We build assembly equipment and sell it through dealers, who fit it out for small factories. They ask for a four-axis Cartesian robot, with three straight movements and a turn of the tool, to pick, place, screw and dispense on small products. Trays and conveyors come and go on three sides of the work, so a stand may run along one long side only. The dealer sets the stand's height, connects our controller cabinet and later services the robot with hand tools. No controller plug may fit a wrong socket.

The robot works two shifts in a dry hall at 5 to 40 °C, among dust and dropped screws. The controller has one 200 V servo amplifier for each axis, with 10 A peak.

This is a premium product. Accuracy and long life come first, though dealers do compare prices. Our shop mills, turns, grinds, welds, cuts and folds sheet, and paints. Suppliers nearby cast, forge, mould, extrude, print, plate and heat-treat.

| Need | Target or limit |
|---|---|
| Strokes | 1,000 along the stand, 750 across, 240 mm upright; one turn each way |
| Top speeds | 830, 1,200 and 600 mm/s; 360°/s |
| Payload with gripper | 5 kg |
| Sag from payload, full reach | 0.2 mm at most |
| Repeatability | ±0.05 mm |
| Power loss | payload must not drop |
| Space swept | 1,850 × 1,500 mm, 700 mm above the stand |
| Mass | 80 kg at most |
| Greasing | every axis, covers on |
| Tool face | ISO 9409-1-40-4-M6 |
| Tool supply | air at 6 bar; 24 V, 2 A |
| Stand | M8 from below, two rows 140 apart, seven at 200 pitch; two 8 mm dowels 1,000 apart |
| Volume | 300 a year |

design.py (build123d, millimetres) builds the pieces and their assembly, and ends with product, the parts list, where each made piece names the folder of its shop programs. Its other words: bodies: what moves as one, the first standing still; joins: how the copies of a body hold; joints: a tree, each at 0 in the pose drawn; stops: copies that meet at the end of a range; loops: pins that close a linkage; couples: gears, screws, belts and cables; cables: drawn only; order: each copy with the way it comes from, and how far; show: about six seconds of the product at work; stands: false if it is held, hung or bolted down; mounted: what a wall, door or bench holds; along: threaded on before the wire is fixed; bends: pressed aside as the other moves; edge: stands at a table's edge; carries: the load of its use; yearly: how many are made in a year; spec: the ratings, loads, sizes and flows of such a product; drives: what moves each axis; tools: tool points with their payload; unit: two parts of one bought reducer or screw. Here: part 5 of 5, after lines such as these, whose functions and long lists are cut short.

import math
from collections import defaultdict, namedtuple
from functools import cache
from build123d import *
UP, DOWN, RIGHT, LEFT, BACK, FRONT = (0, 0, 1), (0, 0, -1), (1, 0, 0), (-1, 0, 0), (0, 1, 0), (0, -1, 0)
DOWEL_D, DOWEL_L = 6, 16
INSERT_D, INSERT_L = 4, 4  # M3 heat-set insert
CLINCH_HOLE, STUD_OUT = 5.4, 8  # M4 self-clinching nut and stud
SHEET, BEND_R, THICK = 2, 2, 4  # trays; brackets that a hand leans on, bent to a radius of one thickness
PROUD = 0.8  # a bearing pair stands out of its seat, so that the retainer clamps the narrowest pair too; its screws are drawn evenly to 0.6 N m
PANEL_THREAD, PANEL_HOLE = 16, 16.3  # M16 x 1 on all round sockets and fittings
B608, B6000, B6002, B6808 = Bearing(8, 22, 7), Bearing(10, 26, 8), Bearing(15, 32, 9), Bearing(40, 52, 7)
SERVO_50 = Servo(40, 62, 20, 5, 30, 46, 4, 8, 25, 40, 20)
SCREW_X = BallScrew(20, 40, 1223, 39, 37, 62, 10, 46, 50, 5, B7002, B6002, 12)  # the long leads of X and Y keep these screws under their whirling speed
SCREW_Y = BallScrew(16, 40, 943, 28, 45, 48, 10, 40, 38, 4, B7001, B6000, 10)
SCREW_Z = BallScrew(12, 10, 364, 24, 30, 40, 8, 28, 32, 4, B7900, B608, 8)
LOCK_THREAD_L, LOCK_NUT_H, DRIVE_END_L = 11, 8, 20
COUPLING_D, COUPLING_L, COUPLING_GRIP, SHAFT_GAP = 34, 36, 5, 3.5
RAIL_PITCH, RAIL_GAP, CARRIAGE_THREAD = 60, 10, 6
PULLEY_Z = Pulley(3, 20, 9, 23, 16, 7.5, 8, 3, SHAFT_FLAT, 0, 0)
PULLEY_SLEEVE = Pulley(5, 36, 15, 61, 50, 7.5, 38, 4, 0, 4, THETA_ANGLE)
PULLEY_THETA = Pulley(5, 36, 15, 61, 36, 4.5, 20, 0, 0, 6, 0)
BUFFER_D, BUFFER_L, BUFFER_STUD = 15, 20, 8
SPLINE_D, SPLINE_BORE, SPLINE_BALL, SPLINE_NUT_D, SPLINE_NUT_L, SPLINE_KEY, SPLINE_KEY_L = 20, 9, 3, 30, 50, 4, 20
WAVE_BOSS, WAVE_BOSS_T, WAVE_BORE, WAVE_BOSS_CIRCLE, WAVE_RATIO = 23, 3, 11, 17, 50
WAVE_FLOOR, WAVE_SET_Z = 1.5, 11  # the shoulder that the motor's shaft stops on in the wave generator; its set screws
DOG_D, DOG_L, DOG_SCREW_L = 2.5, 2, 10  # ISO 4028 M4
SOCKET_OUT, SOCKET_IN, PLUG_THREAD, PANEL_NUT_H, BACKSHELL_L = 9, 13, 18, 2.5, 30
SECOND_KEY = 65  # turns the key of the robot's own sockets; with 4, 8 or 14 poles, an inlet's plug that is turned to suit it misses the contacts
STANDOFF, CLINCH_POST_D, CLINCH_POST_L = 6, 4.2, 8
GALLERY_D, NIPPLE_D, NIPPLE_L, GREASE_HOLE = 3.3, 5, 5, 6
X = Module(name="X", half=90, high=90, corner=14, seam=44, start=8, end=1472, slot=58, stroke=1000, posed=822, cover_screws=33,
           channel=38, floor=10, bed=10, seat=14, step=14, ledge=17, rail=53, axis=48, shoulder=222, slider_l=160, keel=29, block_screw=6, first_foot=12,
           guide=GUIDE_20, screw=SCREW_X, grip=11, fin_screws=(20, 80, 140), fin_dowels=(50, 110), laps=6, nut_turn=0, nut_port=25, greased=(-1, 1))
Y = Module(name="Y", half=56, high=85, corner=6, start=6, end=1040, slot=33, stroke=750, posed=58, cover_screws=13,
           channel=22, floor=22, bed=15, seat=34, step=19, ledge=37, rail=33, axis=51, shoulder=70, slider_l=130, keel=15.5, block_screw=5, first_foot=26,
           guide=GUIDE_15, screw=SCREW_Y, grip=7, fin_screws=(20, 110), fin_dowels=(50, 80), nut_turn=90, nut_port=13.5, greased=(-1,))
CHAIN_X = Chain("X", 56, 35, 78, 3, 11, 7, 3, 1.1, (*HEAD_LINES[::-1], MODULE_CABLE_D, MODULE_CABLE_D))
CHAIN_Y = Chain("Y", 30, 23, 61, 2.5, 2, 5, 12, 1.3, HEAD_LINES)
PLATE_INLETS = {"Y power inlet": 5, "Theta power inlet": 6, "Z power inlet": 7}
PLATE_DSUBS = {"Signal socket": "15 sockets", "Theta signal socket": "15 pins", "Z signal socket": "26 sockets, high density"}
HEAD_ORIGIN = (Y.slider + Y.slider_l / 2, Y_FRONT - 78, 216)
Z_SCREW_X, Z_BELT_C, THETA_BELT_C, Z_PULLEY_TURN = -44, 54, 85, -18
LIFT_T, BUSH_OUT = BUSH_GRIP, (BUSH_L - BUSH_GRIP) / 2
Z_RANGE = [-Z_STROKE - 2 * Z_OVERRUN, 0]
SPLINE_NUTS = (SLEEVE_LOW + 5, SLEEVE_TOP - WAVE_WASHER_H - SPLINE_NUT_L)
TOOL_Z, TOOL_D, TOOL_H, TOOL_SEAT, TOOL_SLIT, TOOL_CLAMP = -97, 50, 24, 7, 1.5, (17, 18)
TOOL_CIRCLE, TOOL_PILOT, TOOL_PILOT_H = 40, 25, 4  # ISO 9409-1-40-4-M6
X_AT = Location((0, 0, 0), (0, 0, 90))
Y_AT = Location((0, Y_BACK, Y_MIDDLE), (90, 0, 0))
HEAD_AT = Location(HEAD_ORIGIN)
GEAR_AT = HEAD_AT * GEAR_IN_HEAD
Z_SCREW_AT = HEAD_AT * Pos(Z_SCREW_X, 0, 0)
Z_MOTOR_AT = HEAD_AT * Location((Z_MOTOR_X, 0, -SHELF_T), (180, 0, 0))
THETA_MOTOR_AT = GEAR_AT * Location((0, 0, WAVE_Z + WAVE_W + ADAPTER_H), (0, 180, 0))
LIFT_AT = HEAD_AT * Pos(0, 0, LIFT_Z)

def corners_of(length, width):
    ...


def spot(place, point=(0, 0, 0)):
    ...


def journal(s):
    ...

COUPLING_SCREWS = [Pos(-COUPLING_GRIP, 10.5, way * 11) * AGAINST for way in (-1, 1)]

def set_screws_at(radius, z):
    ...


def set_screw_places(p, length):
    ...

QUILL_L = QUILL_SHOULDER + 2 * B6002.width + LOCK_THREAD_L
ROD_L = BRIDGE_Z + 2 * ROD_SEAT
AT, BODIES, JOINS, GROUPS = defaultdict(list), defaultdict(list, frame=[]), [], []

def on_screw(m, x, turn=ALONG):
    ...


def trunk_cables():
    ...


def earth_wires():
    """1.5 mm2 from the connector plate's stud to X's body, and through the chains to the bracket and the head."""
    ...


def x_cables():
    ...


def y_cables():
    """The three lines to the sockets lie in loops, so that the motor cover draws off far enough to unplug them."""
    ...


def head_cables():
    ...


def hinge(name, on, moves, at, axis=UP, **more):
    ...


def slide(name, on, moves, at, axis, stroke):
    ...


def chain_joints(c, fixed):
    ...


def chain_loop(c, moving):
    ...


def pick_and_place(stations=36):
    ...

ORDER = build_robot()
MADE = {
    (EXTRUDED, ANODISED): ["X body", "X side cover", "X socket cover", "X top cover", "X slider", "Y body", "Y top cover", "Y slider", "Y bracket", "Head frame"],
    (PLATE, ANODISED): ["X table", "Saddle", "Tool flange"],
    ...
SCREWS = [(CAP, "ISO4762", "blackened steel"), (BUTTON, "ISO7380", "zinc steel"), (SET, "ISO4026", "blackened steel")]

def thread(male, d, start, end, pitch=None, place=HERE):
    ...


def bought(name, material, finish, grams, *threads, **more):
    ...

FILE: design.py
def bought_pieces():
    steel, zinc, black = ("bearing steel", "ground steel"), ("mild steel S235", "zinc steel"), ("PA6-GF30", "black plastic")
    brass, spring = ("brass", "nickel"), ("spring steel", "blackened steel")
    panel, clamps = thread(True, PANEL_THREAD, 0, -SOCKET_IN, 1), [thread(False, 4, -COUPLING_GRIP - 0.5, -COUPLING_GRIP - 11, place=at) for at in COUPLING_SCREWS]
    pieces = {name: {"bought": name.replace(kind, standard), "finish": finish} for name in AT for kind, standard, finish in SCREWS if name.startswith(kind)}
    for m, rail, carriage in ((X, 2630, 300), (Y, 1140, 160)):
        name = f"profile rail {m.guide.width}, {m.rail_l} long, with two carriages, greased from the top"
        pieces[f"{m.name} rail"] = bought(name, *steel, rail)
        pieces[f"{m.name} carriage"] = bought(name, *steel, carriage, *[thread(False, m.guide.screw, m.guide.top, m.guide.top - CARRIAGE_THREAD, place=Pos(*at)) for at in corners_of(m.guide.along, m.guide.across)])
    for axis, s, screw, nut in (("X", SCREW_X, 2850, 382), ("Y", SCREW_Y, 1400, 230), ("Z", SCREW_Z, 323, 137)):
        name = f"ball screw and nut {s.d} x {s.lead}, thread {s.thread} long, ends machined"
        pieces[f"{axis} ball screw"] = bought(name, *steel, screw, thread(True, s.d, 0, s.thread, s.lead), thread(True, s.fixed.bore, -journal(s), 1 - 2 * s.fixed.width, 1))
        pieces[f"{axis} ball nut"] = bought(name, *steel, nut, thread(False, s.d, -s.nut_l, s.flange_t, s.lead))
    for motor, rating, rpm, most, grams in (("Module motor", "400 W, 1.91 N m, 2.3 A", 2000, 3000, (1070, 410, 120)),
                                            ("Z motor", "100 W, 0.32 N m, 0.9 A", 3000, 4500, (340, 110, 50)),
                                            ("Theta motor", "50 W, 0.16 N m, 0.6 A", 3000, 4500, (260, 80, 50))):
        name = f"AC servo motor 200 V {rating}, {rpm} rpm ({most} at most), with encoder and thermal protector"
        for part, look, mass in zip(("stator", "rotor", "encoder"), (("aluminium", "black paint"), steel, black), grams):
            pieces[f"{motor} {part}"] = bought(name, *look, mass)
    for size, kind, grams in ((7900, "angular contact", 10), (7001, "angular contact", 21), (7002, "angular contact", 30), (7904, "angular contact", 37), (6808, "thin section", 33)):
        for ring, share in (("inner", 0.3), ("outer", 0.7)):
            pieces[f"Bearing {size} {ring}"] = bought(f"{kind} ball bearing {size}", *steel, round(grams * share))
    pieces.update({f"Bearing {size} {ring}": {"bought": f"BEARING {size}"} for size in (608, 6000, 6002) for ring in ("inner", "outer")})
    for d, grams in ((10, 9), (12, 12), (15, 15)):
        pieces[f"Lock nut M{d}"] = bought(f"self-locking slotted bearing nut M{d}x1", "steel C45", "blackened steel", grams, thread(False, d, 0, LOCK_NUT_H, 1))
    for name, p, grams in (("Z pulley", PULLEY_Z, 11), ("Gear pulley", PULLEY_THETA, 112), ("Sleeve pulley", PULLEY_SLEEVE, 78)):
        holes = [thread(False, p.set_screw, 0, (p.hub_d - p.bore) / 2, place=at) for at in set_screw_places(p, 0)]
        pieces[name] = bought(f"timing pulley {p.pitch}GT, {p.teeth} teeth, {p.belt} mm belt, bore {p.bore}", "aluminium 6061", "aluminium", grams, *holes)
    for name, p, centres, grams in (("Z belt", PULLEY_Z, Z_BELT_C, 4), ("Theta belt", PULLEY_THETA, THETA_BELT_C, 18)):
        pieces[name] = bought(f"timing belt {p.pitch}GT, {p.belt} wide, endless, {2 * centres + p.teeth * p.pitch} long", "rubber", "black rubber", grams, flexible=True)
    for c, grams in ((CHAIN_X, 42), (CHAIN_Y, 12)):
        size = f"{c.wide} x {c.high}, pitch {c.pitch}"
        for part in ("link", "fixed end", "end link"):
            pieces[f"{c.name} chain {part}"] = bought(f"cable chain {part} {size}" + (", with strain-relief comb" if "end" in part else ""), *black, grams)
    wave, brake = f"strain wave reducer, cup component set 14, {WAVE_RATIO} to 1, 5.4 N m, long hub with bore 8", "spring-applied brake 0.32 N m, 24 V 6 W, bore 6"
    for kind, size, grams in (("Power", "3 poles and earth, 250 V 7 A", 45), ("Encoder", "14 poles, 60 V 3 A", 45), ("Tool", "8 poles, 60 V 5 A", 25)):
        pieces[f"{kind} socket"] = bought(f"circular panel socket M16, key turned {SECOND_KEY} degrees, {size}", "brass", "black paint", 20, panel, thread(True, PLUG_THREAD, 2.5, SOCKET_OUT, 0.75))
        pieces[f"{kind} inlet"] = {**pieces[f"{kind} socket"], "bought": f"circular panel socket M16, keyed, {size}", "threads": [panel]}
        pieces[f"{kind} plug shell"] = bought(f"angled circular plug M16, key turned {SECOND_KEY} degrees, {size}", *brass, grams, thread(False, PLUG_THREAD, 2.5, SOCKET_OUT, 0.75))
        pieces[f"{kind} plug elbow"] = bought(f"angled circular plug M16, key turned {SECOND_KEY} degrees, {size}", *black, 20)
    return {
        **pieces,
        "Circular spline": bought(wave, "cast iron", "grey steel", 45),
        "Flexspline": bought(wave, "alloy steel", "bright steel", 18),
        "Wave generator": bought(wave, *steel, 27, *[thread(False, 3, SERVO_50.shaft / 2, 8, place=at) for at in set_screws_at(0, WAVE_SET_Z)]),
        "Brake body": bought(brake, *zinc, 140),
        "Brake rotor": bought(brake, "mild steel S235", "blackened steel", 12),
        "Quill": bought("hollow ball spline shaft 20, ends machined", *steel, 830, thread(True, B6002.bore, QUILL_L, QUILL_L - LOCK_THREAD_L - 1, 1)),
        "Spline nut": bought("ball spline nut 20, 30 x 50, with keyway", *steel, 130),
        "Guide rod": bought(f"hardened linear shaft 12 g6, {ROD_L:g} long within 0.1, both ends tapped M5", *steel, 320, thread(False, 5, 0, 12), thread(False, 5, ROD_L, ROD_L - 12)),
        "Linear bush": bought("linear ball bush 12 x 21 x 30, standard, 410 N", *steel, 32),
        "Dowel pin": {"bought": f"ISO2338 {DOWEL_D}x{DOWEL_L}"},
        "Insert": {"bought": f"INSERT M3x{INSERT_L}"},
        "Stop nut M4": {"bought": "ISO10511 M4"},
        "Nut M5": {"bought": "ISO4032 M5"},
        "Clinch nut": {"bought": "CLINCH M4"},
        "Clinch standoff": {"bought": f"STANDOFF M3x{CLINCH_POST_L}"},
        **{f"Clinch stud M4x{t + STUD_OUT}": {"bought": f"STUD M4x{t + STUD_OUT}"} for t in (SHEET, THICK)},
        "Grease nipple": bought("flush funnel grease nipple M5, slotted", *zinc, 0.6, thread(True, NIPPLE_D, 0, -NIPPLE_L)),
        "Grease plug": bought("rubber push-in plug for a 6 mm hole, 0.3 tight", "rubber NBR", "black rubber", 0.2),
        "Dog screw": bought("set screw with dog point ISO 4028 M4 x 10", "alloy steel", "blackened steel", 0.7, thread(True, 4, 0, DOG_L + 1 - DOG_SCREW_L)),
        "X coupling": bought("clamping double disc coupling 34 x 36, bores 14 and 12, 6.3 N m", "aluminium 6061", "aluminium", 66, *clamps),
        "Y coupling": bought("clamping double disc coupling 34 x 36, bores 14 and 10, 6.3 N m", "aluminium 6061", "aluminium", 68, *clamps),
        "Circlip 10": bought("shaft circlip DIN 471 10 x 1", *spring, 0.4, flexible=True),
        "Circlip 15": bought("shaft circlip DIN 471 15 x 1", *spring, 0.7, flexible=True),
        "Circlip 30": bought("bore circlip DIN 472 30 x 1.2", *spring, 2, flexible=True),
        "Circlip 21": bought("shaft circlip DIN 471 21 x 1.2", *spring, 1.4, flexible=True),
        "Circlip 40": bought("shaft circlip DIN 471 40 x 1.75", *spring, 6, flexible=True),
        "Wave washer 30": bought("wave spring washer 29.6 x 24.7 x 0.4, free height 2.6, 45 N", *spring, 0.7, flexible=True),
        "Wave washer 52": bought("wave spring washer 51.6 x 46 x 0.6, free height 3.5, 100 N", *spring, 2, flexible=True),
        "Shaft seal": bought("radial shaft seal 25 x 37 x 5", "rubber NBR", "black rubber", 4),
        "Key 6x20": bought("parallel key DIN 6885 A 6 x 6 x 20", "steel C45", "bright steel", 5.3),
        "Key 4x20": bought("parallel key DIN 6885 A 4 x 4 x 20", "steel C45", "bright steel", 2.4),
        "Slot nut": bought("slot nut, slot 6, M5, with spring ball", *zinc, 6.4, thread(False, 5, 0.9, -5)),
        "Standoff": bought("hexagon standoff M3 x 6, male and female", *brass, 1.3, thread(True, 3, 0, -6), thread(False, 3, STANDOFF, 1)),
        "Buffer": bought("polyurethane stop buffer 15 x 20, 90 Shore A, stud M4", "TPU", "black rubber", 6, thread(True, 4, 0, -BUFFER_STUD)),
        "Quill grommet": bought("rubber membrane grommet for a 30 mm hole, 3 mm panel, skin punched 18.5", "rubber NBR", "black rubber", 4),
        "Hole plug": bought("snap-in hole plug 25, flat head", "PA6", "grey plastic", 2, flexible=True),
        "Proximity sensor": bought("inductive proximity sensor 24 V 15 mA, NPN, range 2.5 mm", "PBT-GF30", "black plastic", 4),
        **{name: bought(f"D-sub panel connector, shell A, {kind}, 3 A, moulded onto its cable", "mild steel S235", "blackened steel", 10) for name, kind in PLATE_DSUBS.items()},
        **{name: bought(f"circular panel socket M16, keyed, {poles - 1} poles and earth, 250 V 7 A", "brass", "black paint", 20, panel) for name, poles in PLATE_INLETS.items()},
        "Backshell": bought("socket backshell M16x1 with cable gland 4 to 8, IP67", *black, 5, thread(False, PANEL_THREAD, 0, 9, 1)),
        "Panel nut": bought("thin panel nut M16x1", *brass, 2.4, thread(False, PANEL_THREAD, 0, -PANEL_NUT_H, 1)),
        "Air inlet": bought("bulkhead push-in fitting for 6 mm tube, 10 bar", *brass, 25, panel),
        "Air elbow": bought("bulkhead push-in elbow for 6 mm tube, 10 bar", *brass, 28, panel),
        "Air coupling": bought("straight-through quick coupling for 6 mm tube, 10 bar", "brass", "black paint", 20),
        "Conduit gland": bought("conduit gland M16 for corrugated conduit 18", *black, 9, panel),
        "Conduit clip": bought("P-clip 18, nylon, M4", "PA6", "white plastic", 2),
        "Hose clip": bought("P-clip 14, nylon, M4", "PA6", "black plastic", 1.6),
        "Lead clip": bought("self-adhesive cable clip, 8 x 2.6 opening, latching", "PA6", "grey plastic", 0.4),
        "Cable clip": bought("self-adhesive flat cable clip, 50 x 6 opening, latching", "PA6", "black plastic", 2.4),
        "Earth lug": bought("crimp ring terminal M5, serrated, 1.5-2.5 mm2", "copper", "tin", 0.9),
        "Gripper plug": bought("circular cable plug M16, 60 V 3 A", *black, 25),
    }


product = {
    "name": "Four-axis Cartesian robot",
    "yearly": 300,
    "pieces": {**{name: {"folder": name.lower().replace(" ", "_"), "material": material, "finish": finish} for (material, finish), names in MADE.items() for name in names}, **bought_pieces()},
    "bodies": dict(BODIES),
    "joins": JOINS,  # dowels and tail bearings are only driven on lightly, and shut in; screws in tapped holes are set with threadlocker, but those through the moulded covers have a dry nylon patch instead
    "joints": [  # a slide's range is its stroke and the overrun to its buffers
        slide("X", "frame", "X table", spot(X_AT * on_screw(X, X.slider + X.slider_l / 2)), BACK, X.range),
        slide("Y", "X table", "head", spot(Y_AT * on_screw(Y, Y.slider + Y.slider_l / 2)), RIGHT, Y.range),
        slide("Z", "head", "lift", spot(LIFT_AT), UP, Z_RANGE),
        hinge("theta", "lift", "quill", spot(LIFT_AT, (0, 0, LIFT_T + PROUD - B6002.width)), range=[-360, 360]),  # the controller's limit; it has no stop
        hinge("X screw", "frame", "X screw", spot(X_AT * on_screw(X, X.shoulder)), BACK),
        hinge("Y screw", "X table", "Y screw", spot(Y_AT * on_screw(Y, Y.shoulder)), RIGHT),
        hinge("Z screw", "head", "Z screw", spot(Z_SCREW_AT)),
        hinge("Z rotor", "head", "Z rotor", spot(Z_MOTOR_AT)),
        hinge("sleeve", "head", "sleeve", HEAD_ORIGIN),
        hinge("gear output", "head", "gear output", spot(GEAR_AT)),
        hinge("theta rotor", "head", "theta rotor", spot(THETA_MOTOR_AT)),
        *chain_joints(CHAIN_X, "frame"),
        *chain_joints(CHAIN_Y, "X table"),
    ],
    "stops": [
        {"joint": "X", "at": X.range[0], "between": ["Buffer-1", "X drive block-1"]},
        {"joint": "X", "at": X.range[1], "between": ["Buffer-3", "X tail block-1"]},
        {"joint": "Y", "at": Y.range[0], "between": ["Buffer-5", "Y drive block-1"]},
        {"joint": "Y", "at": Y.range[1], "between": ["Buffer-7", "Y tail block-1"]},
        {"joint": "Z", "at": Z_RANGE[0], "between": ["Z ball nut-1", "Stop ring-1"]},
        {"joint": "Z", "at": 0, "between": ["Z ball nut-1", "Stop ring-2"]},
    ],
    "bends": [[f"{m.name} sealing strip-{k + 1}", f"{m.name} slider-1"] for m in (X, Y) for k in range(4)],
    "loops": [
        {"between": ["quill", "sleeve"], "type": "slot", "at": list(spot(HEAD_AT, (SPLINE_D / 2, 0, SPLINE_NUTS[1] + SPLINE_NUT_L / 2))), "axis": list(RIGHT), "along": list(UP)},
        chain_loop(CHAIN_X, "X table"),
        chain_loop(CHAIN_Y, "head"),
    ],
    "couples": [
        *[{"follows": f"{axis} screw", "drive": axis, "ratio": -360 / s.lead, "between": [f"{axis} ball screw-1", f"{axis} ball nut-1"], "unit": True} for axis, s in zip("XYZ", (SCREW_X, SCREW_Y, SCREW_Z))],
        {"follows": "Z rotor", "drive": "Z screw", "between": ["Z pulley-2", "Z pulley-1"], "belt": "Z belt-1"},
        {"follows": "gear output", "drive": "sleeve", "between": ["Gear pulley-1", "Sleeve pulley-1"], "belt": "Theta belt-1"},
        {"follows": "theta rotor", "drive": "gear output", "ratio": -WAVE_RATIO, "between": ["Wave generator-1", "Flexspline-1"], "unit": True},
    ],
    "drives": [
        {"joint": "X", "by": ["Module motor stator-1", "Module motor rotor-1"], "rated": 265, "peak": 800, "speed": 830},
        {"joint": "Y", "by": ["Module motor stator-2", "Module motor rotor-2"], "rated": 265, "peak": 800, "speed": 1200},
        {"joint": "Z", "by": ["Z motor stator-1", "Z motor rotor-1"], "rated": 175, "peak": 520, "speed": 600, "brake": True},
        {"joint": "theta", "by": ["Theta motor stator-1", "Theta motor rotor-1"], "rated": 5, "peak": 16, "speed": 360},
    ],
    "tools": [{"on": "Tool flange-1", "at": list(spot(HEAD_AT, (0, 0, TOOL_Z))), "payload_kg": 5}],
    # Supply rails, all from the controller's cabinet, whose stop button brakes the axes, cuts both poles of Z's brake and then opens the amplifiers' contactor:
    #   200 V three-phase from one amplifier a motor: X and Y 2.3 A (6.9 A peak), Z 0.9 A (2.8 A), theta 0.6 A (1.9 A).
    #     X by the round socket in its side cover; Y, theta and Z by the connector plate's round sockets and the chains, on 4 x 0.5 mm2 (Y) and 4 x 0.25 mm2.
    #     The fourth core earths the motor and its sockets; the robot's own earth comes to the stud on the connector plate.
    #   5 V 0.8 A for the four encoders, by each axis's signal cable to its amplifier's feedback input; Z and theta on 2 x 0.25 mm2 for the supply and four pairs of 0.08 mm2 (A, B, index, thermal protector).
    #   24 V 0.3 A to the three fused sensor boards: limit, home and limit sensors of X, Y and Z and theta's home sensor (15 mA each) to the controller's inputs.
    #     The head's board has its own cable of 8 x 0.14 mm2 from Z's signal socket, beside the encoder's; Y's chain bends none tighter than 7.5 diameters.
    #   24 V 0.25 A from Z's brake output, on two cores of that cable that share nothing with the sensors, through the head's board to the brake.
    #   24 V 2 A and air at 6 bar for the gripper, from the connector plate through both chains to the hood, the conduit and the wrapped hose.
    "cables": trunk_cables() + earth_wires() + x_cables() + y_cables() + head_cables(),
    "order": ORDER,
    "show": pick_and_place(),
    "stands": False,
    "mounted": ["X body-1"],
    "edge": [1, 0, X.half + 5],  # X is bolted to a raised stand, and the quill works below its top
    "carries": [{"on": ["Tool flange-1"], "newtons": 50}],
    "spec": {"mates": [["Tool flange-1", f"PCD {TOOL_CIRCLE}"]],
             "flows": [{"of": "air", "bar": 6, "in": list(spot(AT["Air inlet"][0], (0, 0, 10))), "out": list(spot(AT["Air coupling"][0], (0, 0, 24))), "bore": 3}],
             "grams": 62000},
}
